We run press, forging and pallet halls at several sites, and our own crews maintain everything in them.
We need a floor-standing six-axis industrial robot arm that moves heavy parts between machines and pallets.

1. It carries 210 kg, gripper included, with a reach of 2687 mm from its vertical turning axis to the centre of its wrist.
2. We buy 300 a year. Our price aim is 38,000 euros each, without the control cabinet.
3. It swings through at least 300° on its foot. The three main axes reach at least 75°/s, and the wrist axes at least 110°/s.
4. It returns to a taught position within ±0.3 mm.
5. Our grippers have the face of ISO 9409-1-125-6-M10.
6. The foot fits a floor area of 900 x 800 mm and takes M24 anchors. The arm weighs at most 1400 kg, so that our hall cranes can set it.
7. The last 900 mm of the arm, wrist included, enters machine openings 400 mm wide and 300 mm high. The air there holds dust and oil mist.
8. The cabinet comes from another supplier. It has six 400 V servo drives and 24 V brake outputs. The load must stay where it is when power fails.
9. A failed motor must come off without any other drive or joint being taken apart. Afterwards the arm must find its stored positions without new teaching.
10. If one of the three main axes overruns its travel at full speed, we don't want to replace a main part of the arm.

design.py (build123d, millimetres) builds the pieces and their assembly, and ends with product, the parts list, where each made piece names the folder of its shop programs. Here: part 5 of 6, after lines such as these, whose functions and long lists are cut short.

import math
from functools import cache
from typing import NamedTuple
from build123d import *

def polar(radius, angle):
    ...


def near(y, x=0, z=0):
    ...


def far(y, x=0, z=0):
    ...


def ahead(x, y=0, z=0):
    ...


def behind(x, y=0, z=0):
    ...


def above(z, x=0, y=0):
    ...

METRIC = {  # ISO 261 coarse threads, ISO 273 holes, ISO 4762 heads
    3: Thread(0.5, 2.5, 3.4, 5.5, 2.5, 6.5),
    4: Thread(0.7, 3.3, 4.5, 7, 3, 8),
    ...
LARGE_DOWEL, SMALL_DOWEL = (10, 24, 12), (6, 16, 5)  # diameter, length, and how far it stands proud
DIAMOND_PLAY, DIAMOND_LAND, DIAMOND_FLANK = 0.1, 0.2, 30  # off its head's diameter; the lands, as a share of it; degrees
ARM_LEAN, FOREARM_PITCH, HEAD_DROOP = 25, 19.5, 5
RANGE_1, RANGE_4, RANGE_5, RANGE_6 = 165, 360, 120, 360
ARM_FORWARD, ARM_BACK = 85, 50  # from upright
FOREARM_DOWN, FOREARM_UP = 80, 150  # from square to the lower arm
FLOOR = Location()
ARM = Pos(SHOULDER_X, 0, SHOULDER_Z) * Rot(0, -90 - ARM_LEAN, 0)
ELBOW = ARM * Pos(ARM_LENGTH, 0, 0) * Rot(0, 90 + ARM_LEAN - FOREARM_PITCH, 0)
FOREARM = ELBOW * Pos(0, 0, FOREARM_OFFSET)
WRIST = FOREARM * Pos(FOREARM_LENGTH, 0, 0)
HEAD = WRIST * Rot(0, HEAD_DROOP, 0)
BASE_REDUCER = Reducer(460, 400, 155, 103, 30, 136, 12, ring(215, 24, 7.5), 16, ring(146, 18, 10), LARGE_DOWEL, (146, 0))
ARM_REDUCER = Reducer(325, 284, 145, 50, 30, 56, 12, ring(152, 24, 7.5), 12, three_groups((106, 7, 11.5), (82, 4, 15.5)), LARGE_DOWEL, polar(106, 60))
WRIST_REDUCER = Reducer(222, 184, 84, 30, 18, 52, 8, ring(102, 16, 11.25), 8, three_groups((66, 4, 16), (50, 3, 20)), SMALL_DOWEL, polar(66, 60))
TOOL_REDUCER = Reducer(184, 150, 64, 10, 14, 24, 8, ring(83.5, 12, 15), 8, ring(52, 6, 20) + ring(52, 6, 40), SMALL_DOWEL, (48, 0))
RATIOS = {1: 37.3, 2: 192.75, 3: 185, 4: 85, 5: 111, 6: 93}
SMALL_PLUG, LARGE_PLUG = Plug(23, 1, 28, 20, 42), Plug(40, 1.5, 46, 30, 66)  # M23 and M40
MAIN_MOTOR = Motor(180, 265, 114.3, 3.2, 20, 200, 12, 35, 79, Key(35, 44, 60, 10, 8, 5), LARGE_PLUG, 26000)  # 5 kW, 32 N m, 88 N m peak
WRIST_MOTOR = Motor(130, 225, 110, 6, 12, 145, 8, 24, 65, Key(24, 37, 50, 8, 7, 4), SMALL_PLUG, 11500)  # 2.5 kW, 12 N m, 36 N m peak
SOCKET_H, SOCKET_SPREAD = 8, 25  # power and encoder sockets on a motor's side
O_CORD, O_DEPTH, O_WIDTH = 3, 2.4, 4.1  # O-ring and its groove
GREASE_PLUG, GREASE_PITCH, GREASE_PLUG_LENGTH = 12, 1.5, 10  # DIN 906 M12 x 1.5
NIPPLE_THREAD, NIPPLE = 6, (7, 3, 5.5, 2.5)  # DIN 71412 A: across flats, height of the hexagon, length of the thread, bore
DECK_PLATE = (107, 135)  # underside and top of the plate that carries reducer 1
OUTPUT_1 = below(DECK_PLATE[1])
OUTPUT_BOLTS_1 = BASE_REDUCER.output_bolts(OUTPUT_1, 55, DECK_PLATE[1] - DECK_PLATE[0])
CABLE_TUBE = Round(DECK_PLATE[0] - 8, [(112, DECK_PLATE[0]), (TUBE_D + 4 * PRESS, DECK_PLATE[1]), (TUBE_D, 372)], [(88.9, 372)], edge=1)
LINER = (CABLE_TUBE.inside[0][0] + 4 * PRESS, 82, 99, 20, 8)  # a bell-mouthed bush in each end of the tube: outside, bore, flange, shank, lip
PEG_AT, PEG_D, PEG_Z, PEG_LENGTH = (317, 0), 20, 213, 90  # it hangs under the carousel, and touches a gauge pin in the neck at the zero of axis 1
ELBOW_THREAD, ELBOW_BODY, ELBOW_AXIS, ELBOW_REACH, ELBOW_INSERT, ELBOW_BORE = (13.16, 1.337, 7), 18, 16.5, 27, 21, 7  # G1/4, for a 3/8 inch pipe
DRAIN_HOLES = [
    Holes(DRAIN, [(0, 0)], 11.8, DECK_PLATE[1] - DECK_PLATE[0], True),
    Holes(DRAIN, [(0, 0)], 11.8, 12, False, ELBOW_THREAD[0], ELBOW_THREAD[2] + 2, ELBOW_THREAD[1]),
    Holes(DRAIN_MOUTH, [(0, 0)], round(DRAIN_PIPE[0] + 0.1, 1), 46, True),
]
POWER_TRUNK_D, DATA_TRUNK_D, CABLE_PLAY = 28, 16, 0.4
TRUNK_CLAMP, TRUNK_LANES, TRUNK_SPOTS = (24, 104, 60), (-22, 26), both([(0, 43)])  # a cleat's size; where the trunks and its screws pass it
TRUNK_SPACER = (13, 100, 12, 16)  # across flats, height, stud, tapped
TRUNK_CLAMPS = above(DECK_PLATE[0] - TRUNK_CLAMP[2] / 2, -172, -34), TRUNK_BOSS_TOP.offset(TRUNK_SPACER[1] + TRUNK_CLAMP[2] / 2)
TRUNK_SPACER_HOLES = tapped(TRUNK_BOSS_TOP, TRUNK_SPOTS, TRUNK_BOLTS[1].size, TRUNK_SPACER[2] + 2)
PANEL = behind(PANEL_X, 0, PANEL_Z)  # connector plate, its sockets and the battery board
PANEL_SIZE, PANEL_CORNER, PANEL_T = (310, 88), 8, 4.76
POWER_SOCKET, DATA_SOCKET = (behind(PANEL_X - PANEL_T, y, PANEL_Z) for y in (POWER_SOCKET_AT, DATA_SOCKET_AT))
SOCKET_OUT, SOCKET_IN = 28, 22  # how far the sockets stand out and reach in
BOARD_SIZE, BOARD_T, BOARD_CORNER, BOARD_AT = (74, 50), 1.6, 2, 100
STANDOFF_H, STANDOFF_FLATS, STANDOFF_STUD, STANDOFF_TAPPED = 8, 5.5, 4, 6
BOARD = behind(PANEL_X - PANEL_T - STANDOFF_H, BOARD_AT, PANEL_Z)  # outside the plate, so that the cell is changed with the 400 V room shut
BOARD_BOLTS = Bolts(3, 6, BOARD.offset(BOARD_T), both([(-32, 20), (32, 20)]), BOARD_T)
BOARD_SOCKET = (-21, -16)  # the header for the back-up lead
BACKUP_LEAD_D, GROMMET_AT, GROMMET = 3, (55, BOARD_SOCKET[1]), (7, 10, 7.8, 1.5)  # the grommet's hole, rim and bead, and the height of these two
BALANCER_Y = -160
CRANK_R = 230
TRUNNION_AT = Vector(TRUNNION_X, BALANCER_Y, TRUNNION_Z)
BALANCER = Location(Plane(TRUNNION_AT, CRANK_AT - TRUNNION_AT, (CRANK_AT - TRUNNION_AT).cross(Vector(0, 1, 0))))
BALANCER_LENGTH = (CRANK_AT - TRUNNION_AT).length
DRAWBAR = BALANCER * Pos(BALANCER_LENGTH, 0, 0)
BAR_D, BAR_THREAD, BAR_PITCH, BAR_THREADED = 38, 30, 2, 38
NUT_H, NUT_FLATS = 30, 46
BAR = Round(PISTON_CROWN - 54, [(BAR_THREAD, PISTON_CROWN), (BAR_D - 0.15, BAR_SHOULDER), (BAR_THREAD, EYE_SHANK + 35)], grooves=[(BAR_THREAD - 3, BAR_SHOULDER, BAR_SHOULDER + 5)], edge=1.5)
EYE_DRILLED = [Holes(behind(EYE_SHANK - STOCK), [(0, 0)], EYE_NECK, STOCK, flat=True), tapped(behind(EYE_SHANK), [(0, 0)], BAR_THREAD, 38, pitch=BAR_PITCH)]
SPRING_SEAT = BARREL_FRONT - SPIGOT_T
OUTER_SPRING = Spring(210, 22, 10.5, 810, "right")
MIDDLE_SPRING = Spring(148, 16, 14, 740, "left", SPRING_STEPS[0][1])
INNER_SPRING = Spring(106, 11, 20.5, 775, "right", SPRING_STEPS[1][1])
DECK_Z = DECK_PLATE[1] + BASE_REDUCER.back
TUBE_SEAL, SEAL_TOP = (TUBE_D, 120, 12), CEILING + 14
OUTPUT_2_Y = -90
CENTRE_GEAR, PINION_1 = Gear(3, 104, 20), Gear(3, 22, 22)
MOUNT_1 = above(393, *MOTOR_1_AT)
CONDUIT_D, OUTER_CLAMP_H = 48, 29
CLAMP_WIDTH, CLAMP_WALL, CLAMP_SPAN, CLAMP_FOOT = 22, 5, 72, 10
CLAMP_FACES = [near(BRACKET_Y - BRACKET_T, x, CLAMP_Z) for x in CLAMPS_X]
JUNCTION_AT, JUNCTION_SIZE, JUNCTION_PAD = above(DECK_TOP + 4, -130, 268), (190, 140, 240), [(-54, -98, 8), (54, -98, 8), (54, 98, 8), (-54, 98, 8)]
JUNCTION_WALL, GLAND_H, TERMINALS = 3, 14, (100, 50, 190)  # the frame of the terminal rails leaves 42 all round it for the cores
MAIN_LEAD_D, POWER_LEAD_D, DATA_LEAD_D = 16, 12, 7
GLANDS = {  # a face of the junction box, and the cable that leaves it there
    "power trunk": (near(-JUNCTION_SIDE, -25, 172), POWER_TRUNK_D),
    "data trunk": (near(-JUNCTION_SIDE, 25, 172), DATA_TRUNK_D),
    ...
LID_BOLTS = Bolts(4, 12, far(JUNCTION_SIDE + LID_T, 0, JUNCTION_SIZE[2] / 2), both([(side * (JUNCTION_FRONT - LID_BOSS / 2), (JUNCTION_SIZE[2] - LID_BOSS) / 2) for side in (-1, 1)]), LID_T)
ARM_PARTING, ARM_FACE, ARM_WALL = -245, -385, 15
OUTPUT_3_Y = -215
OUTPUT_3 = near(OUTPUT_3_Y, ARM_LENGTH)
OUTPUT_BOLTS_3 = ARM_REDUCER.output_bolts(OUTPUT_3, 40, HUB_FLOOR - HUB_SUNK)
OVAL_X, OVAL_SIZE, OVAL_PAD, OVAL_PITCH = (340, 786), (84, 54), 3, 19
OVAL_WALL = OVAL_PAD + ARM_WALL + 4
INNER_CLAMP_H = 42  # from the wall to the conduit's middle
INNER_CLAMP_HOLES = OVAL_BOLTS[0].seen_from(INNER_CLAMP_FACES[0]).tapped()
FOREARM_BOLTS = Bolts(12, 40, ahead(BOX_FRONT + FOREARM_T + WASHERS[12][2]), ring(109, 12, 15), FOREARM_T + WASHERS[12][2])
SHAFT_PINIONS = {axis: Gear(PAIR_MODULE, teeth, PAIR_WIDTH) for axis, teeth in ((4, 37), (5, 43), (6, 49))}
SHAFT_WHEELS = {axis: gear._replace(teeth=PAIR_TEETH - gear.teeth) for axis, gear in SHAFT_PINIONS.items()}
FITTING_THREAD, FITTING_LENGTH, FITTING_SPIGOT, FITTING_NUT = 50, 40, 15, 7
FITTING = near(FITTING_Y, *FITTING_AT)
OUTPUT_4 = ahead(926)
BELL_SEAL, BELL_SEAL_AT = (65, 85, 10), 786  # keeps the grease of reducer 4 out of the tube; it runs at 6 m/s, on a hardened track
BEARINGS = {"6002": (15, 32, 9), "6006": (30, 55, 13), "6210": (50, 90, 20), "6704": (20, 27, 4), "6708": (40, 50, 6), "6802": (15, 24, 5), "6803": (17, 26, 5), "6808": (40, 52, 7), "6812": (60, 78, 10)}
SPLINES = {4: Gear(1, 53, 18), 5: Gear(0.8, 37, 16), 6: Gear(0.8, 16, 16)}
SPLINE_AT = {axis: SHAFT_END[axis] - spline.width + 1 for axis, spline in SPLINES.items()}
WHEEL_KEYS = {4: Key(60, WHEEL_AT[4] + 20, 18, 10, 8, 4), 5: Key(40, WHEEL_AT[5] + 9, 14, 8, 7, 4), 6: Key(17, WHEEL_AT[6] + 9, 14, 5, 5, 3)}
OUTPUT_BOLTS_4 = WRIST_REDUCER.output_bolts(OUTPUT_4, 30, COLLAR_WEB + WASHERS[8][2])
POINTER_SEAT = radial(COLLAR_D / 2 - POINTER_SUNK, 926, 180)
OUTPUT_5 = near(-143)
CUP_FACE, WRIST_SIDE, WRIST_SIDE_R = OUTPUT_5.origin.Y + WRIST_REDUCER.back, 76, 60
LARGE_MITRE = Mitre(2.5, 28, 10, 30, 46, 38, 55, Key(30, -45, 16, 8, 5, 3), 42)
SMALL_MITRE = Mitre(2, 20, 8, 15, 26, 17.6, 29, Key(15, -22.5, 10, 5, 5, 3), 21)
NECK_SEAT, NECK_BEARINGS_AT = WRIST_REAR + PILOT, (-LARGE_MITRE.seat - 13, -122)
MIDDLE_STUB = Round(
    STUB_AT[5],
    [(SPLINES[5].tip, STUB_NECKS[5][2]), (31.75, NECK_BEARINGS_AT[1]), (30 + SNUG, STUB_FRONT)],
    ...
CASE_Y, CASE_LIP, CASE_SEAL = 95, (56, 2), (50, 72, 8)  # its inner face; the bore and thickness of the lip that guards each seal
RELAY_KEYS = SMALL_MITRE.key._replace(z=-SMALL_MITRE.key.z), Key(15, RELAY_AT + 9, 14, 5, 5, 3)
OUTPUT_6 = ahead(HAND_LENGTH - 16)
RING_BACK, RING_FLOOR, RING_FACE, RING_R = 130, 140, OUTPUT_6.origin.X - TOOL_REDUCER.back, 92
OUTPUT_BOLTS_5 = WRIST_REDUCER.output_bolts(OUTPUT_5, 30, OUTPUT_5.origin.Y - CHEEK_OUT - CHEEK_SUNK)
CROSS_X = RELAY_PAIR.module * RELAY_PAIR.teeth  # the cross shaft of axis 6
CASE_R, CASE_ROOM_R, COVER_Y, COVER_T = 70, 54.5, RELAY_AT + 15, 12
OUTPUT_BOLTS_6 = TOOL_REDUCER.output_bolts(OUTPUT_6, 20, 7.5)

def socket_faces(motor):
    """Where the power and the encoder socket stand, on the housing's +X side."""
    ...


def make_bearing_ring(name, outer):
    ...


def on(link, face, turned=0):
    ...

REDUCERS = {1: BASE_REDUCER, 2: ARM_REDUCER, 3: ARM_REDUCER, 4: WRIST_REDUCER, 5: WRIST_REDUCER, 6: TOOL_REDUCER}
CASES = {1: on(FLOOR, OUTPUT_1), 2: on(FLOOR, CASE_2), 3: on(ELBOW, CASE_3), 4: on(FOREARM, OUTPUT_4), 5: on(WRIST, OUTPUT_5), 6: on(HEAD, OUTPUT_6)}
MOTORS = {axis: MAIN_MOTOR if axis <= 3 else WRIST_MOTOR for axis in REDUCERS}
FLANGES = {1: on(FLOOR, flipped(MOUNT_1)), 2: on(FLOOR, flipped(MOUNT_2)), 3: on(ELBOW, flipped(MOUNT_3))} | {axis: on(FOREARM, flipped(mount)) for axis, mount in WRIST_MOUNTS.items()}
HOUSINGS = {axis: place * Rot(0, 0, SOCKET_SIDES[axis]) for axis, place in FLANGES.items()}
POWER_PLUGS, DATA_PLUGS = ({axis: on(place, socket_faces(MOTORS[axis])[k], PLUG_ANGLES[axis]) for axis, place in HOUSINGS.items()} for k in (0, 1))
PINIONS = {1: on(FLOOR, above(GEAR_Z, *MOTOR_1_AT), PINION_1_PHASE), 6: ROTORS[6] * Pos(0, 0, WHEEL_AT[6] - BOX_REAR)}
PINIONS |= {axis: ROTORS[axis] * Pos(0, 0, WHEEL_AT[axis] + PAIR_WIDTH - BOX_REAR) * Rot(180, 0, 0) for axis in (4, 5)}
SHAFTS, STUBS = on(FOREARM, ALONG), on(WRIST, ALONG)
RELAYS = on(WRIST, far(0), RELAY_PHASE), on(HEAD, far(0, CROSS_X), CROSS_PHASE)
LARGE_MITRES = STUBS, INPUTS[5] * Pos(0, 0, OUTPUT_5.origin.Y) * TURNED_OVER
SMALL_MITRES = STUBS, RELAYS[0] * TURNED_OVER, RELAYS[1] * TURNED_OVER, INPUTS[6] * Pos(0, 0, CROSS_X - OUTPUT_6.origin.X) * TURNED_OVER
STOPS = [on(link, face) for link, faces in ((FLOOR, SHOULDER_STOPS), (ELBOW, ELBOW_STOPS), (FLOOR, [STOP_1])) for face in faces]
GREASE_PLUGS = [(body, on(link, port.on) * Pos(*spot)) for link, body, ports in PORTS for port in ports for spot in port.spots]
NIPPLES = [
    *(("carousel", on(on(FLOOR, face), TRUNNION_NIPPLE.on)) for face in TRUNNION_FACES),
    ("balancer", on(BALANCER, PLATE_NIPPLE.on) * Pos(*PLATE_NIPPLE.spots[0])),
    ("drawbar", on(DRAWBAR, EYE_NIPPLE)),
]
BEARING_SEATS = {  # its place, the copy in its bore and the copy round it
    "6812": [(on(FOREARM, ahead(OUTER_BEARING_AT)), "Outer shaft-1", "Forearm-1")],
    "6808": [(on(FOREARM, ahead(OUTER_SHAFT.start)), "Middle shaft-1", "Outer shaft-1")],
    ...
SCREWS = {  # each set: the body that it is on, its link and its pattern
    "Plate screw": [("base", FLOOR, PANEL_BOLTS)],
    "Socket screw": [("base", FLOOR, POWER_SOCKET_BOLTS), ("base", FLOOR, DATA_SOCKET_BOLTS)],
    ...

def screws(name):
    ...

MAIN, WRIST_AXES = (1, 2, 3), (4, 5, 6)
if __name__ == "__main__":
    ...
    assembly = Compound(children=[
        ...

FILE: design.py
        *screws("Inner clamp screw"),  # Inner clamp screw
        *screws("Oval plate screw"),  # Oval plate screw
        *screws("Forearm screw"),  # Forearm screw
        *screws("Bearing plate screw"),  # Bearing plate screw
        *screws("Wrist motor screw"),  # Wrist motor screw
        *screws("Bracket screw"),  # Bracket screw
        *screws("Bell screw"),  # Bell screw
        *screws("Wrist reducer screw"),  # Wrist reducer screw
        *screws("Pointer screw"),  # Pointer screw
        *screws("Wrist screw"),  # Wrist screw
        *screws("Cartridge screw"),  # Cartridge screw
        *screws("Angle housing screw"),  # Angle housing screw
        *screws("Gear case screw"),  # Gear case screw
        *screws("Cover screw"),  # Cover screw
        *screws("Flange screw"),  # Flange screw
    ])

    # ------------------------------------------------------------ pieces

    ORANGE, BLACK, DARK = "#ee6a1f paint", "black paint", "blackened steel"
    IRON, ALLOY, SHAFT_STEEL, GEAR_STEEL, PLATE = "ductile iron", "aluminium A356", "alloy steel 42CrMo4", "case-hardening steel 16MnCr5", "mild steel S235"
    SPRINGS = {"Outer spring": OUTER_SPRING, "Middle spring": MIDDLE_SPRING, "Inner spring": INNER_SPRING}
    MADE = {
        "Base": (IRON, BLACK),
        **dict.fromkeys(["Carousel", "Lower arm", "Elbow housing", "Balancer barrel", "Front plate", "Rod eye", "Wrist body", "Wrist head", "Angle housing", "Gear case"], (IRON, ORANGE)),
        **dict.fromkeys(["Forearm", "Gear cover"], (ALLOY, ORANGE)),
        **dict.fromkeys(["Trunnion pin", "Crank pin", "Stop post"], (SHAFT_STEEL, ORANGE)),
        **dict.fromkeys(["Outer shaft", "Middle shaft", "Inner shaft", "Middle stub", "Relay shaft"], (SHAFT_STEEL, "steel")),
        **dict.fromkeys(["Centre gear", "Base pinion", "Outer pinion", "Middle pinion", "Wrist pinion", "Outer wheel", "Middle wheel", "Inner wheel", "Relay wheel", "Inner stub"], (GEAR_STEEL, "steel")),
        **dict.fromkeys(["Connector plate", "Oval plate", "Bearing plate"], (PLATE, "zinc steel")),
        **dict.fromkeys(["Barrel cap", "Zero pointer"], (PLATE, ORANGE)),
        "Fitting bracket": (PLATE, BLACK),
        **dict.fromkeys(SPRINGS, ("spring steel", DARK)),
        "Cable tube": ("steel C45", "steel"),
        "Drain pipe": ("copper", "copper"),
        "Battery cover": ("PA12", "black plastic"),
        "Spring guide": ("HDPE", "black plastic"),
        "Drawbar": (SHAFT_STEEL, "chrome"),
        "Piston": ("steel C45", "steel"),
        "Guide bush": ("phosphor bronze", "bronze"),
        "Wrist collar": ("aluminium 6061-T6", ORANGE),
        "Neck cartridge": ("aluminium 6061-T6", "aluminium"),
        "Side cartridge": ("steel C45", DARK),
        "Tool flange": (SHAFT_STEEL, DARK),
        "Battery board": ("FR4", "green"),
    }

    def numbers(vector):
        return [round(value, 5) for value in vector]

    def thread(d, pitch, begin, end, male=False):
        return {"male": male, "d": d, "pitch": pitch, "from": numbers(begin), "to": numbers(end)}

    def threads_of(holes):
        return [thread(holes.tap, holes.pitch, *(holes.on.from_local_coords((*spot, z)) for z in (0, -holes.tap_depth))) for spot in holes.spots]

    def bought(name, material, grams, finish="", **words):
        return {"bought": name, "material": material, "grams": grams, "finish": finish or material, **words}

    def motor_pieces(prefix, name, motor):
        shares = {"housing": 0.22, "stator": 0.44, "rotor": 0.2, "brake": 0.11, "encoder": 0.01, "bearing": 0.01}
        looks = {"housing": BLACK, "stator": "copper", "encoder": "black plastic"}
        parts = {f"{prefix} {part}": bought(name, "aluminium" if part in ("housing", "encoder") else "steel", round(share * motor.grams), looks.get(part)) for part, share in shares.items()}
        parts[f"{prefix} housing"]["threads"] = [thread(plug.thread, plug.pitch, face.offset(SOCKET_H).origin, face.origin, True) for face, plug in zip(socket_faces(motor), (motor.power, SMALL_PLUG))]
        parts[f"{prefix} rotor"]["threads"] = threads_of(motor.shaft_thread)
        return parts | {f"{prefix} O-ring": {"bought": f"ORING {motor.o_ring}x{O_CORD}"}}

    def reducer_pieces(size, name, reducer, bolts, **grams):
        parts = {f"{size} reducer {part}": bought(name, "steel", mass, ORANGE if part == "case" else "") for part, mass in grams.items()}
        parts[f"{size} reducer carrier"]["threads"] = threads_of(bolts.tapped())
        parts[f"{size} reducer seal"] |= {"material": "rubber NBR", "finish": "black rubber"}
        return parts | {f"{size} {ring}": {"bought": f"ORING {bore}x{O_CORD}"} for ring, bore in (("O-ring", reducer.o_ring), ("face O-ring", reducer.face_ring))}

    def key_piece(key):
        return bought(f"parallel key DIN6885 A {key.width} x {key.height} x {key.length}, steel C45", "steel", round(key.width * key.height * key.length / 140, 1))

    def dowel_piece(d, length, proud=0):
        return {"bought": f"ISO2338 {d}x{length}"}

    def diamond_piece(d, length, proud):
        return bought(f"diamond locating pin, shank {d} p6 x {length - proud}, head {d - DIAMOND_PLAY:g} x {proud}, hardened steel", "steel", round(d * d * length / 190, 1))

    def plug_piece(name, plug, grams):
        return bought(name, "zinc", grams, "nickel", threads=[thread(plug.thread, plug.pitch, (0, 0, 0), (0, 0, SOCKET_H + 1))])

    def spacer_piece(name, material, grams, size, height, stud, depth):
        pitch = METRIC[size].pitch
        return bought(name, material, grams, threads=[thread(size, pitch, (0, 0, 0), (0, 0, -stud), True), thread(size, pitch, (0, 0, height), (0, 0, height - depth))])

    def ring_piece(name, outer):
        bore, outside, width = BEARINGS[name]
        return bought(f"sealed ball bearing {name}-2RS, {bore} x {outside} x {width}", "steel", round(make_bearing_ring(name, outer).volume / 160, 1))

    def seal_piece(bore, outside, width, grams, kind="A", rubber="NBR"):
        return bought(f"rotary shaft seal {bore} x {outside} x {width}, type {kind}, {rubber}", f"rubber {rubber}", grams, "black rubber")

    BARE_SCREWS = [f"{place} screw" for place in ("Plate", "Socket", "Board", "Battery cover", "Trunk clamp", "Earth", "Base", "Bearing plate", "Main motor", "Box", "Lid", "Base pinion", "Wrist pinion", "Clamp", "Inner clamp", "Oval plate", "Wrist motor", "Bracket", "Flange")]
    BAR_NUT = bought("all-metal self-locking nut ISO 10513 M30 x 2", "steel", 250, threads=[thread(BAR_THREAD, BAR_PITCH, (0, 0, 0), (0, 0, NUT_H))])
    NEEDLE_BEARING, STUB_CIRCLIP = "drawn cup needle roller bearing, bore 15, outside 21, 16 wide, open ends", bought("shaft circlip DIN 471 15 x 1, groove 14.3 x 1.1", "spring steel", 0.8, DARK, flexible=True)
    JUNCTION = "junction box 190 x 140 x 240, die-cast aluminium, with a lid, glands, a shield partition and spring terminals 800 V 57 A"
    pieces = {name: {"folder": name.lower().replace(" ", "_"), "material": material, "finish": finish} for name, (material, finish) in MADE.items()}
    pieces["Drawbar"]["threads"] = [thread(BAR_THREAD, BAR_PITCH, (0, 0, begin), (0, 0, end), True) for begin, end in ((BAR.start, BAR.start + BAR_THREADED), (BAR.end, BAR.grooves[0][2]))]
    pieces["Rod eye"]["threads"] = threads_of(EYE_DRILLED[-1])
    pieces["Base"]["threads"] = threads_of(DRAIN_HOLES[1])
    pieces |= motor_pieces("Main motor", "AC servo motor 400 V 5 kW, 32 N m at 1500 rpm, 3000 rpm at most, 180 frame, with thermal protector (PTC), 24 V brake and multi-turn absolute encoder", MAIN_MOTOR)
    pieces |= motor_pieces("Wrist motor", "AC servo motor 400 V 2.5 kW, 12 N m at 2000 rpm, 3000 rpm at most, 130 frame, with thermal protector (PTC), 24 V brake and multi-turn absolute encoder", WRIST_MOTOR)
    pieces |= reducer_pieces("Base", "hollow cycloidal reducer, 460 frame, 4900 N m", BASE_REDUCER, OUTPUT_BOLTS_1.seen_from(OUTPUT_1), case=37000, carrier=44000, input=8400, seal=500, disc=14000, crank=1400, bearing=2400)
    pieces |= reducer_pieces("Arm", "cycloidal reducer, 325 frame, 4900 N m", ARM_REDUCER, OUTPUT_BOLTS_3.seen_from(OUTPUT_3), case=15500, carrier=22000, input=2200, seal=240, disc=6600, crank=1100, bearing=1200)
    pieces |= reducer_pieces("Wrist", "cycloidal reducer, 222 frame, 1300 N m", WRIST_REDUCER, OUTPUT_BOLTS_5.seen_from(OUTPUT_5), case=4200, carrier=4900, input=1200, sleeve=1000, seal=45, disc=1500, crank=210, bearing=300)
    pieces |= reducer_pieces("Tool", "cycloidal reducer, 184 frame, 780 N m", TOOL_REDUCER, OUTPUT_BOLTS_6.seen_from(OUTPUT_6), case=2000, carrier=2700, input=220, seal=20, disc=830, crank=160, bearing=140)
    pieces |= {name: {"bought": f"ISO4762 M{sets[0][2].size}x{sets[0][2].length}", "finish": DARK if name in BARE_SCREWS else ORANGE} for name, sets in SCREWS.items()}
    pieces |= {f"Bearing {name} {side} ring": ring_piece(name, side == "outer") for name in BEARING_SEATS for side in ("inner", "outer")}
    pieces |= {
        "Power socket": bought("heavy-duty socket of size 24B in a bulkhead housing, 9 poles of 690 V 70 A, 9 of 40 A, 12 of 10 A and earth", "aluminium", 320, "grey paint"),
        "Data socket": bought("circular socket, 40 poles, shielded, with a square flange", "aluminium", 70),
        "Standoff": spacer_piece("brass hexagon spacer M3 x 8, with a 4 mm stud", "brass", 1.8, BOARD_BOLTS.size, STANDOFF_H, STANDOFF_STUD, STANDOFF_TAPPED),
        "Grommet": bought("push-in rubber grommet for a 7 mm hole in a 5 mm panel, bore 3.4", "rubber", 0.35, "black rubber", flexible=True),
        "Trunk spacer": spacer_piece("steel hexagon spacer M8 x 100, with a 12 mm stud", "steel", 112, TRUNK_SPACER_HOLES.tap, *TRUNK_SPACER[1:]),
        "Trunk clamp": bought("two-piece cable cleat for a 28 and a 16 mm cable, polyamide with rubber inlays", "PA6", 135, "black plastic"),
        "Tube liner": bought("bell-mouthed cable bush for a tube of 89 bore, polyamide", "PA6", 35, "black plastic"),
        "Drain elbow": bought("adjustable elbow G1/4 with a cutting ring, for a 3/8 inch pipe", "brass", 45, "nickel", threads=[thread(*ELBOW_THREAD[:2], (0, 0, 0), (0, 0, -ELBOW_THREAD[2]), True)]),
        "Earth washer": {"bought": "ISO7089 M8"},
        "Forearm washer": {"bought": "ISO7089 M12", "finish": ORANGE},
        "Collar washer": {"bought": "ISO7089 M8"},
        "Tube seal": seal_piece(*TUBE_SEAL, 91),
        "Bell seal": seal_piece(*BELL_SEAL, 50, rubber="FKM"),
        "Gear case seal": seal_piece(*CASE_SEAL, 37, "AS"),
        "Pivot seal": bought("sealing ring G 40 x 47 x 4, NBR on a steel case", "rubber NBR", 3.3, "black rubber"),
        "Bar wiper": bought("metal-cased rod wiper 38 x 48 x 7, NBR", "rubber NBR", 14, "black rubber"),
        "Grease nipple": bought("grease nipple M6, DIN 71412 A, straight", "zinc steel", 3.1, threads=[thread(NIPPLE_THREAD, METRIC[NIPPLE_THREAD].pitch, (0, 0, 0), (0, 0, -NIPPLE[2]), True)]),
        "Stop peg": dowel_piece(PEG_D, PEG_LENGTH) | {"finish": ORANGE},
        "Stop buffer": bought("polyurethane sleeve, 95 Shore A, bore 34.5, outside 65, 40 long", "TPU", 115, "#8a4a1c plastic"),
        "Junction box": bought(JUNCTION, "aluminium", 1500, BLACK, threads=threads_of(LID_BOLTS.tapped())),
        "Junction lid": bought(JUNCTION, "aluminium", 490, BLACK),
        "Terminal block": bought(JUNCTION, "PA6", 1000, "grey plastic"),
        "Outer clamp": bought("conduit clamp 48, polyamide, with two feet", "PA6", 40, "black plastic"),
        "Inner clamp": bought("conduit clamp 48, polyamide, with two M6 inserts", "PA6", 55, "black plastic", threads=threads_of(INNER_CLAMP_HOLES)),
        "Conduit fitting": bought("conduit fitting 48, M50 x 1.5, polyamide", "PA6", 50, "black plastic", threads=[thread(FITTING_THREAD, 1.5, (0, 0, 0), (0, 0, -FITTING_SPIGOT), True)]),
        "Fitting nut": bought("lock nut M50 x 1.5, polyamide", "PA6", 10, "black plastic", threads=[thread(FITTING_THREAD, 1.5, (0, 0, 0), (0, 0, FITTING_NUT))]),
        "Main power plug": plug_piece("angled motor plug M40, 8 poles, 630 V 70 A, for power, earth and brake", LARGE_PLUG, 420),
        "Power plug": plug_piece("angled motor plug M23, 8 poles, 630 V 30 A, for power, earth and brake", SMALL_PLUG, 110),
        "Encoder plug": plug_piece("angled encoder plug M23, 12 poles, shielded", SMALL_PLUG, 100),
        "Base end washer": bought("shaft end washer 13 x 45 x 5, hardened steel", "steel", 57, DARK),
        "Wrist end washer": bought("shaft end washer 8.4 x 32 x 5, hardened steel", "steel", 29, DARK),
        "Trunnion bush": bought("wrapped bronze bush with grease pockets, bore 40, outside 44, 20 long", "phosphor bronze", 44, "bronze"),
        "Eye bush": bought("wrapped bronze bush with grease pockets, groove and feed hole, bore 40, outside 44, 40 long", "phosphor bronze", 85, "bronze"),
        "Piston nut": BAR_NUT,
        "Eye nut": BAR_NUT | {"finish": ORANGE},
        **dict.fromkeys(["Large dowel", "Forearm dowel"], diamond_piece(*LARGE_DOWEL)),
        **dict.fromkeys(["Small dowel", "Collar dowel"], diamond_piece(*SMALL_DOWEL)),
        **dict.fromkeys(["Angle housing dowel", "Gear case dowel"], dowel_piece(*SMALL_DOWEL)),
        "Pointer spacer": bought("spacer sleeve 4.3 x 8 x 7, steel", "steel", 2, ORANGE),
        "Needle cup": bought(NEEDLE_BEARING, "case-hardened sheet steel", 8.25, "steel"),
        "Needle cage": bought(NEEDLE_BEARING, "bearing steel 100Cr6", 6.75, "steel"),
        "Thrust cage": bought("axial needle cage AXK1528, 15 x 28 x 2", "bearing steel 100Cr6", 4, "steel"),
        "Thrust washer": bought("axial bearing washer AS1528, 15 x 28 x 1", "bearing steel 100Cr6", 3.4, "steel"),
        "Large shim": bought("shim ring 30 x 42 x 1, steel, DIN 988", "steel", 5.3),
        "Small shim": bought("shim ring 15 x 21 x 1, steel, DIN 988", "steel", 1.3),
        "Outer key": key_piece(WHEEL_KEYS[4]),
        "Middle key": key_piece(WHEEL_KEYS[5]),
        "Inner key": key_piece(WHEEL_KEYS[6]),
        "Large mitre key": key_piece(LARGE_MITRE.key),
        "Small mitre key": key_piece(SMALL_MITRE.key),
        "Relay key": key_piece(RELAY_KEYS[1]),
        "Shaft circlip": bought("shaft snap ring SW 60 x 1.5, groove 58.2 x 1.6", "spring steel", 5, DARK, flexible=True),
        "Stub circlip": STUB_CIRCLIP,
        "Relay circlip": STUB_CIRCLIP,
        "Large mitre gear": bought("mitre gear, module 2.5, 28 teeth, case-hardened and lapped, bore 30 with keyway", "steel", 220),
        "Small mitre gear": bought("mitre gear, module 2, 20 teeth, case-hardened and lapped, bore 15 with keyway", "steel", 60),
        "Grease plug": bought("taper screw plug DIN906 M12x1.5, steel, hexagon socket 6", "steel", 7, DARK, threads=[thread(GREASE_PLUG, GREASE_PITCH, (0, 0, 0), (0, 0, -GREASE_PLUG_LENGTH), True)]),
    }

    # ------------------------------------------------------------ bodies and joins

    def one(*names):
        return [f"{name}-1" for name in names]

    def some(name, count, lot=1):
        """The copies of a piece that come in lots of count, for one lot."""
        return [f"{name}-{(lot - 1) * count + k + 1}" for k in range(count)]

    def screw_set(name, lot=1):
        before = sum(len(bolts.spots) for body, link, bolts in SCREWS[name][: lot - 1])
        return [f"{name}-{before + k + 1}" for k in range(len(SCREWS[name][lot - 1][2].spots))]

    REDUCER_NAMES = {1: ("Base", 1), 2: ("Arm", 1), 3: ("Arm", 2), 4: ("Wrist", 1), 5: ("Wrist", 2), 6: ("Tool", 1)}
    INPUT_COPIES = {axis: f"{size} reducer input-{n}" for axis, (size, n) in REDUCER_NAMES.items()} | {4: "Wrist reducer sleeve-1", 5: "Wrist reducer input-1"}

    def reducer_part(axis, part, count=1):
        size, n = REDUCER_NAMES[axis]
        return some(f"{size} {part}", count, n)

    def case_side(axis):
        return reducer_part(axis, "reducer case") + reducer_part(axis, "reducer seal") + reducer_part(axis, "reducer bearing", 2)

    def carrier_side(axis):
        return reducer_part(axis, "reducer carrier") + reducer_part(axis, "reducer disc", 2) + reducer_part(axis, "reducer crank", 3)

    def motor_part(axis, part, count=1):
        return some(f"Main motor {part}", count, axis) if axis in MAIN else some(f"Wrist motor {part}", count, axis - 3)

    def motor_frame(axis):
        return [copy for part in ("housing", "stator", "brake", "encoder") for copy in motor_part(axis, part)] + motor_part(axis, "bearing", 2)

    def plugs(axis):
        return [f"Main power plug-{axis}" if axis in MAIN else f"Power plug-{axis - 3}", f"Encoder plug-{axis}"]

    def pinion(axis):
        return one("Base pinion", "Base end washer") if axis == 1 else one({4: "Outer pinion", 5: "Middle pinion", 6: "Wrist pinion"}[axis]) + [f"Wrist end washer-{axis - 3}"]

    def dowels(axis):
        """The dowel of a reducer's case, and that of its output."""
        return some("Large dowel", 2, axis) if axis in MAIN else some("Small dowel", 2, axis - 3)

    def mitre(size, n):
        return [f"{size} shim-{n}", f"{size} mitre key-{n}", f"{size} mitre gear-{n}"]

    def stop(n):
        return [f"Stop post-{n}", f"Stop buffer-{n}"]

    FOREARM_WASHERS, COLLAR_WASHERS = some("Forearm washer", len(FOREARM_BOLTS.spots)), some("Collar washer", len(OUTPUT_BOLTS_4.spots))
    bodies = {
        "base": one("Base", "Cable tube", "Drain elbow", "Drain pipe", "Trunk clamp", "Connector plate", "Power socket", "Data socket", "Battery board", "Battery cover", "Grommet", "Earth washer") + some("Standoff", 4) + some("Tube liner", 2),
        "carousel": one("Carousel", "Tube seal", "Stop peg", "Junction box", "Junction lid", "Terminal block") + ["Trunk clamp-2"] + some("Trunk spacer", 2) + some("Outer clamp", 2) + some("Trunnion pin", 2) + stop(1) + stop(2) + stop(5),
        "lower arm": one("Lower arm", "Crank pin") + some("Oval plate", 2) + some("Inner clamp", 2),
        "elbow": one("Elbow housing", "Forearm", "Forearm dowel", "Bell seal", "Bearing plate", "Fitting bracket", "Conduit fitting", "Fitting nut") + stop(3) + stop(4) + FOREARM_WASHERS,
        "wrist": one("Wrist collar", "Collar dowel", "Zero pointer", "Wrist body", "Neck cartridge", "Side cartridge") + some("Pointer spacer", 2) + COLLAR_WASHERS,
        "head": one("Wrist head", "Angle housing", "Gear case", "Gear cover") + ["Side cartridge-2"] + some("Angle housing dowel", 2) + some("Gear case dowel", 2) + some("Gear case seal", 2),
        "tool": one("Tool flange"),
        "balancer": one("Balancer barrel", "Front plate", "Barrel cap", "Spring guide", "Bar wiper", *SPRINGS) + some("Trunnion bush", 2) + some("Guide bush", 2) + some("Pivot seal", 2),
        "drawbar": one("Drawbar", "Piston", "Piston nut", "Rod eye", "Eye bush", "Eye nut") + some("Pivot seal", 2, 2),
        "centre gear": one("Centre gear", "Base reducer input"),
        "outer shaft": one("Outer shaft", "Outer wheel", "Outer key", "Wrist reducer sleeve") + some("Shaft circlip", 2),
        "middle shaft": one("Middle shaft", "Middle wheel", "Middle key"),
        "inner shaft": one("Inner shaft", "Inner wheel", "Inner key"),
        "middle stub": one("Middle stub", "Thrust washer", "Thrust cage") + some("Needle cup", 2) + mitre("Large", 1),
        "input 5": one("Wrist reducer input") + mitre("Large", 2),
        "inner stub": one("Inner stub", "Stub circlip") + ["Thrust washer-2"] + some("Needle cage", 2) + mitre("Small", 1),
        "relay shaft": one("Relay shaft", "Relay key", "Relay circlip") + mitre("Small", 2),
        "relay wheel": one("Relay wheel"),
        "cross shaft": ["Relay shaft-2", "Relay key-2", "Relay wheel-2", "Relay circlip-2"] + mitre("Small", 3),
        "input 6": one("Tool reducer input") + mitre("Small", 4),
    }
    CASE_BODIES = {1: "carousel", 2: "carousel", 3: "elbow", 4: "elbow", 5: "wrist", 6: "head"}
    CARRIER_BODIES = {1: "base", 2: "lower arm", 3: "lower arm", 4: "wrist", 5: "head", 6: "tool"}
    MOTOR_BODIES = {axis: "carousel" if axis <= 2 else "elbow" for axis in MOTORS}
    for axis in MOTORS:
        bodies[CASE_BODIES[axis]] += case_side(axis) + reducer_part(axis, "O-ring") + dowels(axis)[:1]
        bodies[CARRIER_BODIES[axis]] += carrier_side(axis) + reducer_part(axis, "face O-ring") + dowels(axis)[1:]
        bodies[MOTOR_BODIES[axis]] += motor_frame(axis) + motor_part(axis, "O-ring") + plugs(axis)
        bodies[f"rotor {axis}"] = motor_part(axis, "rotor") + ([INPUT_COPIES[axis]] if axis in (2, 3) else pinion(axis))
    for name, sets in SCREWS.items():
        for lot, (body, link, bolts) in enumerate(sets, 1):
            bodies[body] += screw_set(name, lot)
    for n, (body, place) in enumerate(GREASE_PLUGS, 1):
        bodies[body].append(f"Grease plug-{n}")
    for n, (body, place) in enumerate(NIPPLES, 1):
        bodies[body].append(f"Grease nipple-{n}")

    PRESSED = {
        "Base-1": one("Cable tube") + dowels(1)[1:],
        "Cable tube-1": some("Tube liner", 2),
        "Base reducer input-1": one("Centre gear"),
        "Carousel-1": one("Tube seal", "Stop peg") + some("Stop post", 2) + stop(5)[:1] + dowels(1)[:1] + dowels(2)[:1],
        "Balancer barrel-1": some("Trunnion bush", 2) + some("Pivot seal", 2),
        "Front plate-1": one("Spring guide", "Bar wiper") + some("Guide bush", 2),
        "Rod eye-1": one("Eye bush") + some("Pivot seal", 2, 2),
        "Lower arm-1": dowels(2)[1:] + dowels(3)[1:],
        "Elbow housing-1": some("Stop post", 2, 2) + dowels(3)[:1],
        "Forearm-1": one("Forearm dowel", "Bell seal") + dowels(4)[:1],
        "Outer shaft-1": one("Outer wheel", "Outer key"),
        "Middle shaft-1": one("Middle wheel", "Middle key"),
        "Inner shaft-1": one("Inner wheel", "Inner key"),
        "Wrist collar-1": one("Collar dowel") + dowels(4)[1:],
        "Wrist body-1": dowels(5)[:1],
        "Middle stub-1": mitre("Large", 1)[1:] + some("Needle cup", 2),
        "Inner stub-1": mitre("Small", 1)[1:],
        "Relay shaft-1": mitre("Small", 2)[1:] + ["Relay key-1"],
        "Relay shaft-2": mitre("Small", 3)[1:] + ["Relay key-2"],
        "Wrist reducer input-1": mitre("Large", 2)[1:],
        "Tool reducer input-1": mitre("Small", 4)[1:],
        "Wrist head-1": some("Angle housing dowel", 2) + dowels(5)[1:] + dowels(6)[:1],
        "Angle housing-1": some("Gear case dowel", 2),
        "Gear case-1": some("Gear case seal", 2),
        "Tool flange-1": dowels(6)[1:],
        **{f"Stop post-{n}": [f"Stop buffer-{n}"] for n in range(1, len(STOPS) + 1)},
    }
    joins = [[copy, host, "press"] for host, copies in PRESSED.items() for copy in copies]
    joins += [["Drain pipe-1", "Drain elbow-1", "crimp"], ["Drain pipe-1", "Base-1", "glue"]]
    for name, seats in BEARING_SEATS.items():
        for n, (place, *hosts) in enumerate(seats, 1):
            for side, host in zip(("inner", "outer"), hosts):
                next(copies for copies in bodies.values() if host in copies).append(f"Bearing {name} {side} ring-{n}")
                joins.append([f"Bearing {name} {side} ring-{n}", host, "glue" if side == "outer" and name in ("6808", "6803") else "press"])

    # ------------------------------------------------------------ joints and drives

    def point(place, x=0, y=0, z=0):
        return numbers((place * Pos(x, y, z)).position)

    def way(place, x=0, y=0, z=1):
        return numbers(Plane(place).from_local_coords((x, y, z)) - place.position)

    def hinge(moves, base, place, name="", limits=None):
        return {"name": name or moves, "type": "hinge", "on": base, "moves": moves, "at": point(place), "axis": way(place)} | ({"range": limits} if limits else {})

    def gears(follows, drive, ratio, *between):
        return {"follows": follows, "drive": drive, "ratio": ratio, "between": list(between)}

    def slot(bodies, place, radius):
        """A tooth or key of the second body, at a radius on +X, in a slot of the first that runs along the shaft."""
        return {"between": bodies, "type": "slot", "at": point(place, radius), "axis": way(place, 1, 0, 0), "along": way(place)}

    def held_before(axis):
        """The drives of the axes before it hold them, while the shafts through them turn."""
        return {"after": {f"axis {k}": 0 for k in range(1, axis)}}

    def stroke(turn):
        """How far the drawbar comes out when axis 2 turns."""
        return round(((ARM * Rot(0, turn, 0) * Pos(0, BALANCER_Y, CRANK_R)).position - TRUNNION_AT).length - BALANCER_LENGTH, 1)

    ELBOW_ANGLE = ARM_LEAN - FOREARM_PITCH
    joints = [
        hinge("carousel", "base", on(FLOOR, above(DECK_PLATE[1] + 40)), "axis 1", [-RANGE_1, RANGE_1]),
        hinge("lower arm", "carousel", on(ARM, far(OUTPUT_2_Y + 40)), "axis 2", [ARM_LEAN - ARM_BACK, ARM_LEAN + ARM_FORWARD]),
        hinge("elbow", "lower arm", on(ELBOW, far(OUTPUT_3_Y + 40)), "axis 3", [-FOREARM_UP - ELBOW_ANGLE, FOREARM_DOWN - ELBOW_ANGLE]),
        hinge("wrist", "elbow", on(FOREARM, OUTPUT_4.offset(-20)), "axis 4", [-RANGE_4, RANGE_4]),
        hinge("head", "wrist", on(WRIST, far(0)), "axis 5", [-RANGE_5 - HEAD_DROOP, RANGE_5 - HEAD_DROOP]) | held_before(5),
        hinge("tool", "head", on(HEAD, OUTPUT_6.offset(-15)), "axis 6", [-RANGE_6, RANGE_6]) | held_before(6),
        hinge("balancer", "carousel", on(BALANCER, far(0))),
        {"name": "drawbar", "type": "slide", "on": "balancer", "moves": "drawbar", "at": point(BALANCER, SPRING_SEAT), "axis": way(BALANCER, 1, 0, 0), "range": [stroke(ARM_LEAN) - 0.2, stroke(ARM_LEAN + ARM_FORWARD) + 0.2]},
        hinge("centre gear", "carousel", on(FLOOR, above(DECK_Z))),
        hinge("rotor 1", "carousel", on(FLOOR, MOUNT_1)),
        *(hinge(f"rotor {axis}", MOTOR_BODIES[axis], FLANGES[axis]) for axis in range(2, 7)),
        hinge("outer shaft", "elbow", BEARING_SEATS["6812"][0][0]),
        hinge("middle shaft", "elbow", BEARING_SEATS["6808"][0][0]),
        hinge("inner shaft", "elbow", BEARING_SEATS["6803"][0][0]),
        hinge("middle stub", "wrist", on(WRIST, behind(NECK_BEARINGS_AT[0]))),
        hinge("input 5", "wrist", on(WRIST, near(CUP_FACE))),
        hinge("inner stub", "wrist", on(WRIST, behind(MIDDLE_STUB.end))),
        hinge("relay shaft", "wrist", on(WRIST, far(WRIST_SIDE))),
        hinge("relay wheel", "head", on(HEAD, far(COVER_Y))),
        hinge("cross shaft", "head", on(HEAD, far(WRIST_SIDE, CROSS_X))),
        hinge("input 6", "head", on(HEAD, ahead(RING_FACE))),
    ]
    INPUT_JOINTS = {1: "centre gear", 2: "rotor 2", 3: "rotor 3", 4: "outer shaft", 5: "input 5", 6: "input 6"}
    INPUT_SENSE = {1: -1, 2: -1, 3: 1, 4: 1, 5: -1, 6: 1}
    PAIR_RATIOS = {axis: SHAFT_WHEELS[axis].teeth / gear.teeth for axis, gear in SHAFT_PINIONS.items()}
    couples = [
        *(gears(INPUT_JOINTS[axis], f"axis {axis}", INPUT_SENSE[axis] * RATIOS[axis], INPUT_COPIES[axis], *reducer_part(axis, "reducer carrier")) | {"unit": True} for axis in REDUCERS),
        gears("rotor 1", "centre gear", -CENTRE_GEAR.teeth / PINION_1.teeth, "Base pinion-1", "Centre gear-1"),
        gears("rotor 4", "outer shaft", -PAIR_RATIOS[4], "Outer pinion-1", "Outer wheel-1"),
        gears("middle stub", "input 5", -1, "Large mitre gear-1", "Large mitre gear-2"),
        gears("rotor 5", "middle shaft", -PAIR_RATIOS[5], "Middle pinion-1", "Middle wheel-1"),
        gears("cross shaft", "input 6", -1, "Small mitre gear-3", "Small mitre gear-4"),
        gears("relay wheel", "cross shaft", -1, "Relay wheel-1", "Relay wheel-2"),
        gears("inner stub", "relay shaft", -1, "Small mitre gear-1", "Small mitre gear-2"),
        gears("rotor 6", "inner shaft", -PAIR_RATIOS[6], "Wrist pinion-1", "Inner wheel-1"),
    ]
    loops = [
        {"between": ["drawbar", "lower arm"], "at": point(DRAWBAR), "axis": [0, 1, 0]},
        *(slot([f"{name} shaft", f"{name} stub"], SHAFTS * Pos(0, 0, SPLINE_AT[axis] + SPLINES[axis].width / 2), SPLINES[axis].module * SPLINES[axis].teeth / 2) for name, axis in (("middle", 5), ("inner", 6))),
        slot(["relay wheel", "relay shaft"], RELAYS[0] * Pos(0, 0, RELAY_KEYS[1].z), RELAY_KEYS[1].shaft / 2 + 1),
    ]
    RATINGS = {1: (4500, 12000, 95), 2: (4900, 12250, 85), 3: (4700, 12000, 95), 4: (1300, 3250, 125), 5: (1300, 3250, 125), 6: (750, 1900, 190)}  # N m rated and peak, degrees a second
    # Motor 6 turns with axis 4 as well as with axis 5
    drives = [
        {"joint": f"axis {axis}", "by": motor_part(axis, "stator") + motor_part(axis, "rotor"), "rated": rated, "peak": peak, "speed": speed, "brake": True} | ({"with": f"axis {axis - 1}"} if axis > 4 else {})
        for axis, (rated, peak, speed) in RATINGS.items()
    ]

    # ------------------------------------------------------------ harness

    def run(body, link, *points):
        """Points of a cable on one link; three more numbers give its heading there."""
        return [(body, point(link, *p[:3]), way(link, *p[3:]) if p[3:] else None) for p in points]

    def cable(d, finish, *runs):
        stops = [stop for part in runs for stop in part]
        through = []
        for k, (body, at, heading) in enumerate(stops):
            before, after = (Vector(stops[min(max(k + n, 0), len(stops) - 1)][1]) - Vector(at) for n in (-1, 1))
            through.append([body, at, numbers((Vector(heading) if heading else after.normalized() - before.normalized()).normalized())])
        return {"d": d, "finish": finish, "through": through}

    def at_gland(name, sense):
        """Between the terminals and a gland of the junction box: outward for 1, inward for -1."""
        face = GLANDS[name][0]
        gap = (Vector(JUNCTION_SIZE) - Vector(TERMINALS)).dot(Vector(*map(abs, face.z_dir))) / 2
        return run("carousel", on(on(FLOOR, JUNCTION_AT), face), *[(0, 0, -gap, 0, 0, sense), (0, 0, GLAND_H, 0, 0, sense)][::sense])

    def lead(axis, kind, *runs):
        """It ends in a motor's power or encoder plug."""
        d, finish, place, plug = (MAIN_LEAD_D if axis in MAIN else POWER_LEAD_D, "orange rubber", POWER_PLUGS[axis], MOTORS[axis].power) if kind == "power" else (DATA_LEAD_D, "black rubber", DATA_PLUGS[axis], SMALL_PLUG)
        return cable(d, finish, *runs, run(MOTOR_BODIES[axis], place, *((plug.reach + out, 0, plug.axis, -1, 0, 0) for out in (8, 0))))

    def trunk(d, socket, gland, y, loop, lane, high):
        """From its socket through the lower cleat, round a slack loop, up the cable tube and through the upper cleat into the junction box."""
        cleat = lambda body, middle, sense: run(body, on(FLOOR, middle), *((side * sense * TRUNK_CLAMP[0] / 2, y, 0, sense, 0, 0) for side in (-1, 1)))
        leaving = run("base", on(FLOOR, socket), (0, 0, -SOCKET_IN, 0, 0, -1))
        rising = run("base", FLOOR, *loop, (*lane, DECK_PLATE[1] - 10, 0, 0, 1)) + run("carousel", FLOOR, (*lane, CABLE_TUBE.end + LINER[4], 0, 0, 1), *high)
        return cable(d, "black rubber", leaving, cleat("base", TRUNK_CLAMPS[0], 1), rising, cleat("carousel", TRUNK_CLAMPS[1], -1), at_gland(gland, -1))

    def from_fitting(angle, radius):
        return run("elbow", on(ELBOW, FITTING), *((*polar(radius, angle), z, 0, 0, -1) for z in (0, -FITTING_SPIGOT - 6)))

    POWER_LOOP = [(-62, -96, 60, 4, -4, -1), (29, -189, 31, 6, -6, -1), *((100 + x, y - 118, 25) for x, y in (polar(100, angle) for angle in (-90, -45, 0, 45))), (100, -18, 25, -1, 0, 0), (29, -18, 54, -1, 0, 1)]
    DATA_LOOP = [(-66, 62, 52, 3, 4, -1), *((100 + x, y + 97, 39) for x, y in (polar(85, angle) for angle in (135, 90, 45, 0, -45))), (100, 12, 39, -1, 0, 0), (39, 12, 64, -1, 0, 1)]
    CONDUIT_LOOP = [(-232, 40, 366), (-312, -90, 324), (-340, -205, 298), (-286, -326, 320)]
    CONDUIT_SAG = [(120, -366, 321), (223, -345, 305), (308, -322, 333), (364, -306, 415)]
    CONDUIT_IN_HUB, CONDUIT_OUT_OF_HUB = [(40, -290, 6), (160, -292, -18)], [(949, -300, 3), (1044, -290, 6), (1121, -296, -23)]
    CONDUIT_ARCH = [(82, -302, 146), (158, -290, 220), (233, -250, 304), (288, -150, 378)]
    LEADS = {  # to motors 3 to 6: the angle and radius of its place in the fitting, then the way
        (3, "power"): (0, 12.5, [(322, 168, 374), (288, 220, 240), (170, 215, 90)]),
        (3, "data"): (-45, 17, [(325, 141, 366), (330, 186, 255), (180, 272, 125)]),
        (4, "power"): (-90, 9.5, [(272, 172, 376), (205, 198, 290), (130, 165, 165)]),
        (4, "data"): (-135, 17, [(262, 160, 388), (195, 180, 330), (120, 160, 205), (40, 134, 184)]),
        (5, "power"): (180, 9.5, [(247, 163, 401), (170, 168, 362), (105, 158, 305)]),
        (5, "data"): (135, 17, [(245, 152, 415), (150, 158, 385), (50, 154, 346)]),
        (6, "power"): (90, 9.5, [(262, 186, 412), (170, 218, 340), (98, 200, 250), (84, 130, 236, 0, -1, 0), (96, -39, 235, 0, -1, 0)]),
        (6, "data"): (45, 17, [(275, 196, 424), (150, 236, 350), (66, 205, 252), (52, 130, 236, 0, -1, 0), (52, 5, 236, 0, -1, 0), (10, -40, 231)]),
    }
    CAROUSEL_LEADS = {
        (1, "power"): [(10, 283, 404, 1, 0, 0), (52, 284, 422, 1, 0, 1)],
        (1, "data"): [(25, 304, 505), (70, 322, 515), (110, 296, 535)],
        (2, "power"): [(85, 283, 363), (172, 272, 402), (228, 250, 464)],
        (2, "data"): [(70, 308, 380), (220, 322, 425), (320, 324, 484)],
    }

    # Rails, all from the control cabinet through the two sockets at the base's rear:
    # - 400 V three-phase from drives 1 to 3, 17 A rated and 46 A peak each: 70 A poles of the power socket, power trunk, 57 A terminals
    #   of the junction box, then power leads 1 and 2 on the carousel and power lead 3 through the conduit, to 70 A plugs; 6 mm2 all the way.
    # - 400 V three-phase from drives 4 to 6, 6 A rated and 19 A peak each, 1.5 mm2: the same way, and power leads 4 to 6 through the conduit to 30 A plugs.
    # - 24 V from the cabinet's brake outputs, 1.2 A for brakes 1 to 3 and 0.8 A for brakes 4 to 6: one pair in each power lead.
    # - 5 V from each drive, 0.15 A, with the serial pair of its encoder and its winding thermistor: data socket, data trunk,
    #   junction box, encoder leads 1 to 6.
    # - 3.6 V from the cell on the battery board, 0.3 mA in all, keeps the six turn counts: back-up lead, data socket, data trunk.
    # - Earth: a core in each power lead, and a 16 mm2 bond to the earth screw.
    # The drives hold each peak to three seconds, and the cabinet has the fuses; a 100 ohm resistor limits the cell's current.
    # The stop buttons are on the cabinet and its pendant: they open both drive contactors and drop the brakes' 24 V.
    # The robot works in a fenced cell whose gate is in the same circuit, so its joints and its crank have no guards.
    cables = [
        trunk(POWER_TRUNK_D, POWER_SOCKET, "power trunk", TRUNK_LANES[0], POWER_LOOP, (0, -18), [(-26, 5, 459, -5, 5, 7)]),
        trunk(DATA_TRUNK_D, DATA_SOCKET, "data trunk", TRUNK_LANES[1], DATA_LOOP, (14, 12), [(-5, 38, 460, -4, 5, 7)]),
        cable(
            BACKUP_LEAD_D,
            "grey rubber",
            run("base", on(FLOOR, BOARD), (*BOARD_SOCKET, BOARD_T + 7, 0, 0, 1), (BOARD_SOCKET[0] - 12, BOARD_SOCKET[1], BOARD_T + 19, -1, 0, 0)),
            run("base", on(FLOOR, PANEL), *((*GROMMET_AT, z, 0, 0, -1) for z in (PANEL_T + STANDOFF_H + 8, -18)), (GROMMET_AT[0] - 11, GROMMET_AT[1] / 2, -32)),
            run("base", on(FLOOR, DATA_SOCKET), (10.5, 0, -SOCKET_IN, 0, 0, 1)),
        ),
        cable(
            CONDUIT_D,
            "black plastic",
            at_gland("conduit", 1),
            run("carousel", FLOOR, *CONDUIT_LOOP),
            *(run("carousel", on(FLOOR, face), (side * CLAMP_WIDTH / 2, 0, OUTER_CLAMP_H, 1, 0, 0)) for face in CLAMP_FACES for side in (-1, 1)),
            run("carousel", FLOOR, *CONDUIT_SAG),
            run("lower arm", ARM, *CONDUIT_IN_HUB, *((x + side * CLAMP_WIDTH / 2, ARM_FACE - OVAL_PAD + OVAL_WALL + INNER_CLAMP_H, 0, 1, 0, 0) for x in OVAL_X for side in (-1, 1)), *CONDUIT_OUT_OF_HUB),
            run("elbow", ELBOW, *CONDUIT_ARCH),
            run("elbow", on(ELBOW, FITTING), (0, 0, FITTING_LENGTH, 0, 0, -1), (0, 0, 10, 0, 0, -1)),
        ),
        *(lead(axis, kind, at_gland(f"{kind} {axis}", 1), run("carousel", FLOOR, *points)) for (axis, kind), points in CAROUSEL_LEADS.items()),
        *(lead(axis, kind, from_fitting(angle, radius), run("elbow", ELBOW, *points)) for (axis, kind), (angle, radius, points) in LEADS.items()),
    ]

    # ------------------------------------------------------------ order of assembly

    UP, DOWN, NEAR, FAR, REAR = [0, 0, 1], [0, 0, -1], [0, -1, 0], [0, 1, 0], [-1, 0, 0]
    FORWARD, BACKWARD, TOOLWARD = way(SHAFTS), way(SHAFTS, z=-1), way(CASES[6])
    ROD_END, CAP_END = way(BALANCER, 1, 0, 0), way(BALANCER, -1, 0, 0)

    def put(copies, side=None, travel=60):
        return {"put": one(copies) if isinstance(copies, str) else copies} | ({"from": side, "travel": travel} if side else {})

    def unit(name, side, travel, *steps):
        """Built aside, then put in as one."""
        return [{"group": name, "steps": list(steps)}, put([f"@{name}"], side, travel)]

    def screw_in(name, lot=1):
        body, link, bolts = SCREWS[name][lot - 1]
        return put(screw_set(name, lot), way(on(link, bolts.head)), bolts.length + 2)

    def screw_in_singly(name):
        return [screw_in(name) | {"put": [copy]} for copy in screw_set(name)]

    def bearing(name, side, travel, n=1):
        return put([f"Bearing {name} inner ring-{n}", f"Bearing {name} outer ring-{n}"], side, travel)

    def sideways(copies, place, sense=1):
        return put(copies, way(place, sense, 0, 0), 25)

    def output_dowel(axis):
        return put(dowels(axis)[1:], way(CASES[axis], z=-1), 20)

    def fit_mitre(size, n):
        shim, key, gear = mitre(size, n)
        place = (LARGE_MITRES if size == "Large" else SMALL_MITRES)[n - 1]
        return [put([shim], way(place), 30), sideways([key], place), put([gear], way(place), 30)]

    def fit_reducer(axis, *more):
        whole = put(case_side(axis) + carrier_side(axis) + [INPUT_COPIES[axis]])
        rings = put(reducer_part(axis, "O-ring"), way(CASES[axis], z=-1), 90), put(reducer_part(axis, "face O-ring"), way(CASES[axis]), 10)
        return [put(dowels(axis)[:1], way(CASES[axis]), 20), *unit(f"reducer {axis}", way(CASES[axis]), 180, whole, *rings, *more)]

    def fit_motor(axis):
        shaft = way(FLANGES[axis])
        steps = [put(motor_frame(axis) + motor_part(axis, "rotor")), put(motor_part(axis, "O-ring"), shaft, 90), put(plugs(axis), way(HOUSINGS[axis], 1, 0, 0), 20)]
        if axis in PINIONS:
            steps += [put(pinion(axis)[:1], shaft, 85), put(pinion(axis)[1:], shaft, 10), screw_in("Base pinion screw") if axis == 1 else screw_in("Wrist pinion screw", axis - 3)]
        bolts = screw_in("Main motor screw", axis) if axis in MAIN else screw_in("Wrist motor screw", axis - 3)
        return [*unit(f"motor {axis}", way(FLANGES[axis], z=-1), 110, *steps), bolts]

    def fit_side_cartridge(n):
        steps = [put([f"Side cartridge-{n}"]), bearing("6002", FAR, 20, 2 * n), put([f"Relay shaft-{n}"], FAR, 125), bearing("6002", NEAR, 30, 2 * n - 1)]
        steps += [sideways([f"Relay key-{n}"], RELAYS[n - 1]), *fit_mitre("Small", n + 1)]
        return [*unit(f"side cartridge {n}", FAR, 100, *steps), screw_in("Cartridge screw", n + 1)]

    def needles(n, travel):
        return put([f"Needle cup-{n}", f"Needle cage-{n}"], FORWARD, travel)

    def fit_stop(n):
        return [put([copy], way(STOPS[n - 1]), travel) for copy, travel in zip(stop(n), (90, 45))]

    def pivot_seals(lot):
        return [put([copy], side, 10) for copy, side in zip(some("Pivot seal", 2, lot), (NEAR, FAR))]

    def fit_nipple(n):
        return put([f"Grease nipple-{n}"], way(NIPPLES[n - 1][1]), NIPPLE[2] + 2)

    def inner_clamp(n, along):
        return {"put": [f"Inner clamp-{n}"], "path": [[0, 40, 0], way(ARM, along, 0, 0), [0, -200, 0]]}

    connector_plate = [
        put("Connector plate"),
        put(one("Power socket", "Data socket"), REAR, 30),
        screw_in("Socket screw", 1),
        screw_in("Socket screw", 2),
        put("Grommet", REAR, 10),
        put(some("Standoff", 4), REAR, 10),
        put("Battery board", REAR, 10),
        screw_in("Board screw"),
        put("Battery cover", REAR, 40),
        screw_in("Battery cover screw"),
    ]
    carousel = [
        put("Carousel"),
        put("Tube seal", DOWN, 90),
        *fit_reducer(1, put("Centre gear", UP, 30)),
        screw_in("Case screw", 1),
        *fit_stop(5),
        put("Stop peg", DOWN, 40),
    ]
    lower_arm = [
        put("Lower arm"),
        output_dowel(2),
        output_dowel(3),
        put(some("Oval plate", 2), NEAR, 10),
        screw_in("Oval plate screw", 1),
        screw_in("Oval plate screw", 2),
        inner_clamp(1, -200),
        screw_in("Inner clamp screw", 1),
        inner_clamp(2, 220),
        screw_in("Inner clamp screw", 2),
    ]
    # The balancer is closed in a press against its springs, and pinned to the crank with the arm upright
    balancer = [
        put("Front plate"),
        put(["Guide bush-1"], CAP_END, 45),
        put(["Guide bush-2"], ROD_END, 50),
        put("Bar wiper", ROD_END, 10),
        fit_nipple(3),
        put("Spring guide", CAP_END, 160),
        put(one(*SPRINGS), CAP_END, 290),
        *unit("piston", CAP_END, 720, put("Drawbar"), put("Piston", CAP_END, 130), put("Piston nut", CAP_END, 110)),
        put("Eye nut", ROD_END, 70),
        *unit("rod eye", ROD_END, 40, put("Rod eye"), put("Eye bush", NEAR, 50), *pivot_seals(2), fit_nipple(4)),
        *unit("barrel", CAP_END, 640, put("Balancer barrel"), put(["Trunnion bush-1"], NEAR, 30), put(["Trunnion bush-2"], FAR, 30), *pivot_seals(1)),
        screw_in("Barrel screw"),
        put("Barrel cap", CAP_END, 10),
        screw_in("Cap screw"),
    ]
    forearm = [
        put("Forearm"),
        put("Forearm dowel", BACKWARD, 20),
        *unit("outer shaft", BACKWARD, 600, put("Outer shaft"), bearing("6812", BACKWARD, 100), put("Shaft circlip", BACKWARD, 100)),
        put("Bearing plate", BACKWARD, 100),
        screw_in("Bearing plate screw"),
        put("Bell seal", FORWARD, 120),
        put(["Shaft circlip-2"], BACKWARD, 40),
        sideways("Outer key", SHAFTS),
        put("Outer wheel", BACKWARD, 40),
        *unit("middle shaft", BACKWARD, 640, put("Middle shaft"), bearing("6808", BACKWARD, 30)),
        bearing("6708", FORWARD, 110),
        sideways("Middle key", SHAFTS),
        put("Middle wheel", BACKWARD, 25),
        *unit("inner shaft", BACKWARD, 630, put("Inner shaft"), bearing("6803", BACKWARD, 30)),
        bearing("6704", FORWARD, 140),
        sideways("Inner key", SHAFTS),
        put("Inner wheel", BACKWARD, 25),
    ]
    upper_arm = [
        put("Elbow housing"),
        *fit_reducer(3),
        screw_in("Case screw", 3),
        *fit_stop(3),
        *fit_stop(4),
        *fit_motor(3),
        *unit("forearm", FORWARD, 130, *forearm),
        *(put([copy], FORWARD, 10) for copy in FOREARM_WASHERS),
        *screw_in_singly("Forearm screw"),
        put("Fitting bracket", FORWARD, 20),
        screw_in("Bracket screw"),
        put("Conduit fitting", NEAR, 20),
        put("Fitting nut", FAR, 15),
    ]
    collar = [
        put("Wrist collar"),
        output_dowel(4),
        put("Collar dowel", FORWARD, 20),
        put(some("Pointer spacer", 2), way(on(SHAFTS, POINTER_SEAT)), 10),
        put("Zero pointer", way(on(SHAFTS, POINTER_SEAT)), 10),
        screw_in("Pointer screw"),
    ]
    neck = [
        put("Middle stub"),
        bearing("6006", FORWARD, 100, 2),
        put("Neck cartridge", FORWARD, 200),
        bearing("6006", FORWARD, 45, 1),
        *fit_mitre("Large", 1),
        needles(2, 80),
        needles(1, 20),
        *(put([copy], FORWARD, 10) for copy in ("Thrust washer-1", "Thrust cage-1", "Thrust washer-2")),
        *unit("inner stub", FORWARD, 450, put("Inner stub"), *fit_mitre("Small", 1)),
        bearing("6802", BACKWARD, 40),
        put("Stub circlip", BACKWARD, 40),
    ]
    head = [
        put("Wrist head"),
        output_dowel(5),
        put(some("Angle housing dowel", 2), way(CASES[6], z=-1), 15),
        put("Angle housing", way(CASES[6], z=-1), 20),
        screw_in("Angle housing screw"),
        put(some("Gear case dowel", 2), FAR, 15),
        *fit_side_cartridge(2),
        *fit_reducer(6, *fit_mitre("Small", 4)),
        screw_in("Wrist reducer screw", 4),
        *unit("tool flange", TOOLWARD, 10, put("Tool flange"), output_dowel(6)),
        screw_in("Flange screw"),
    ]
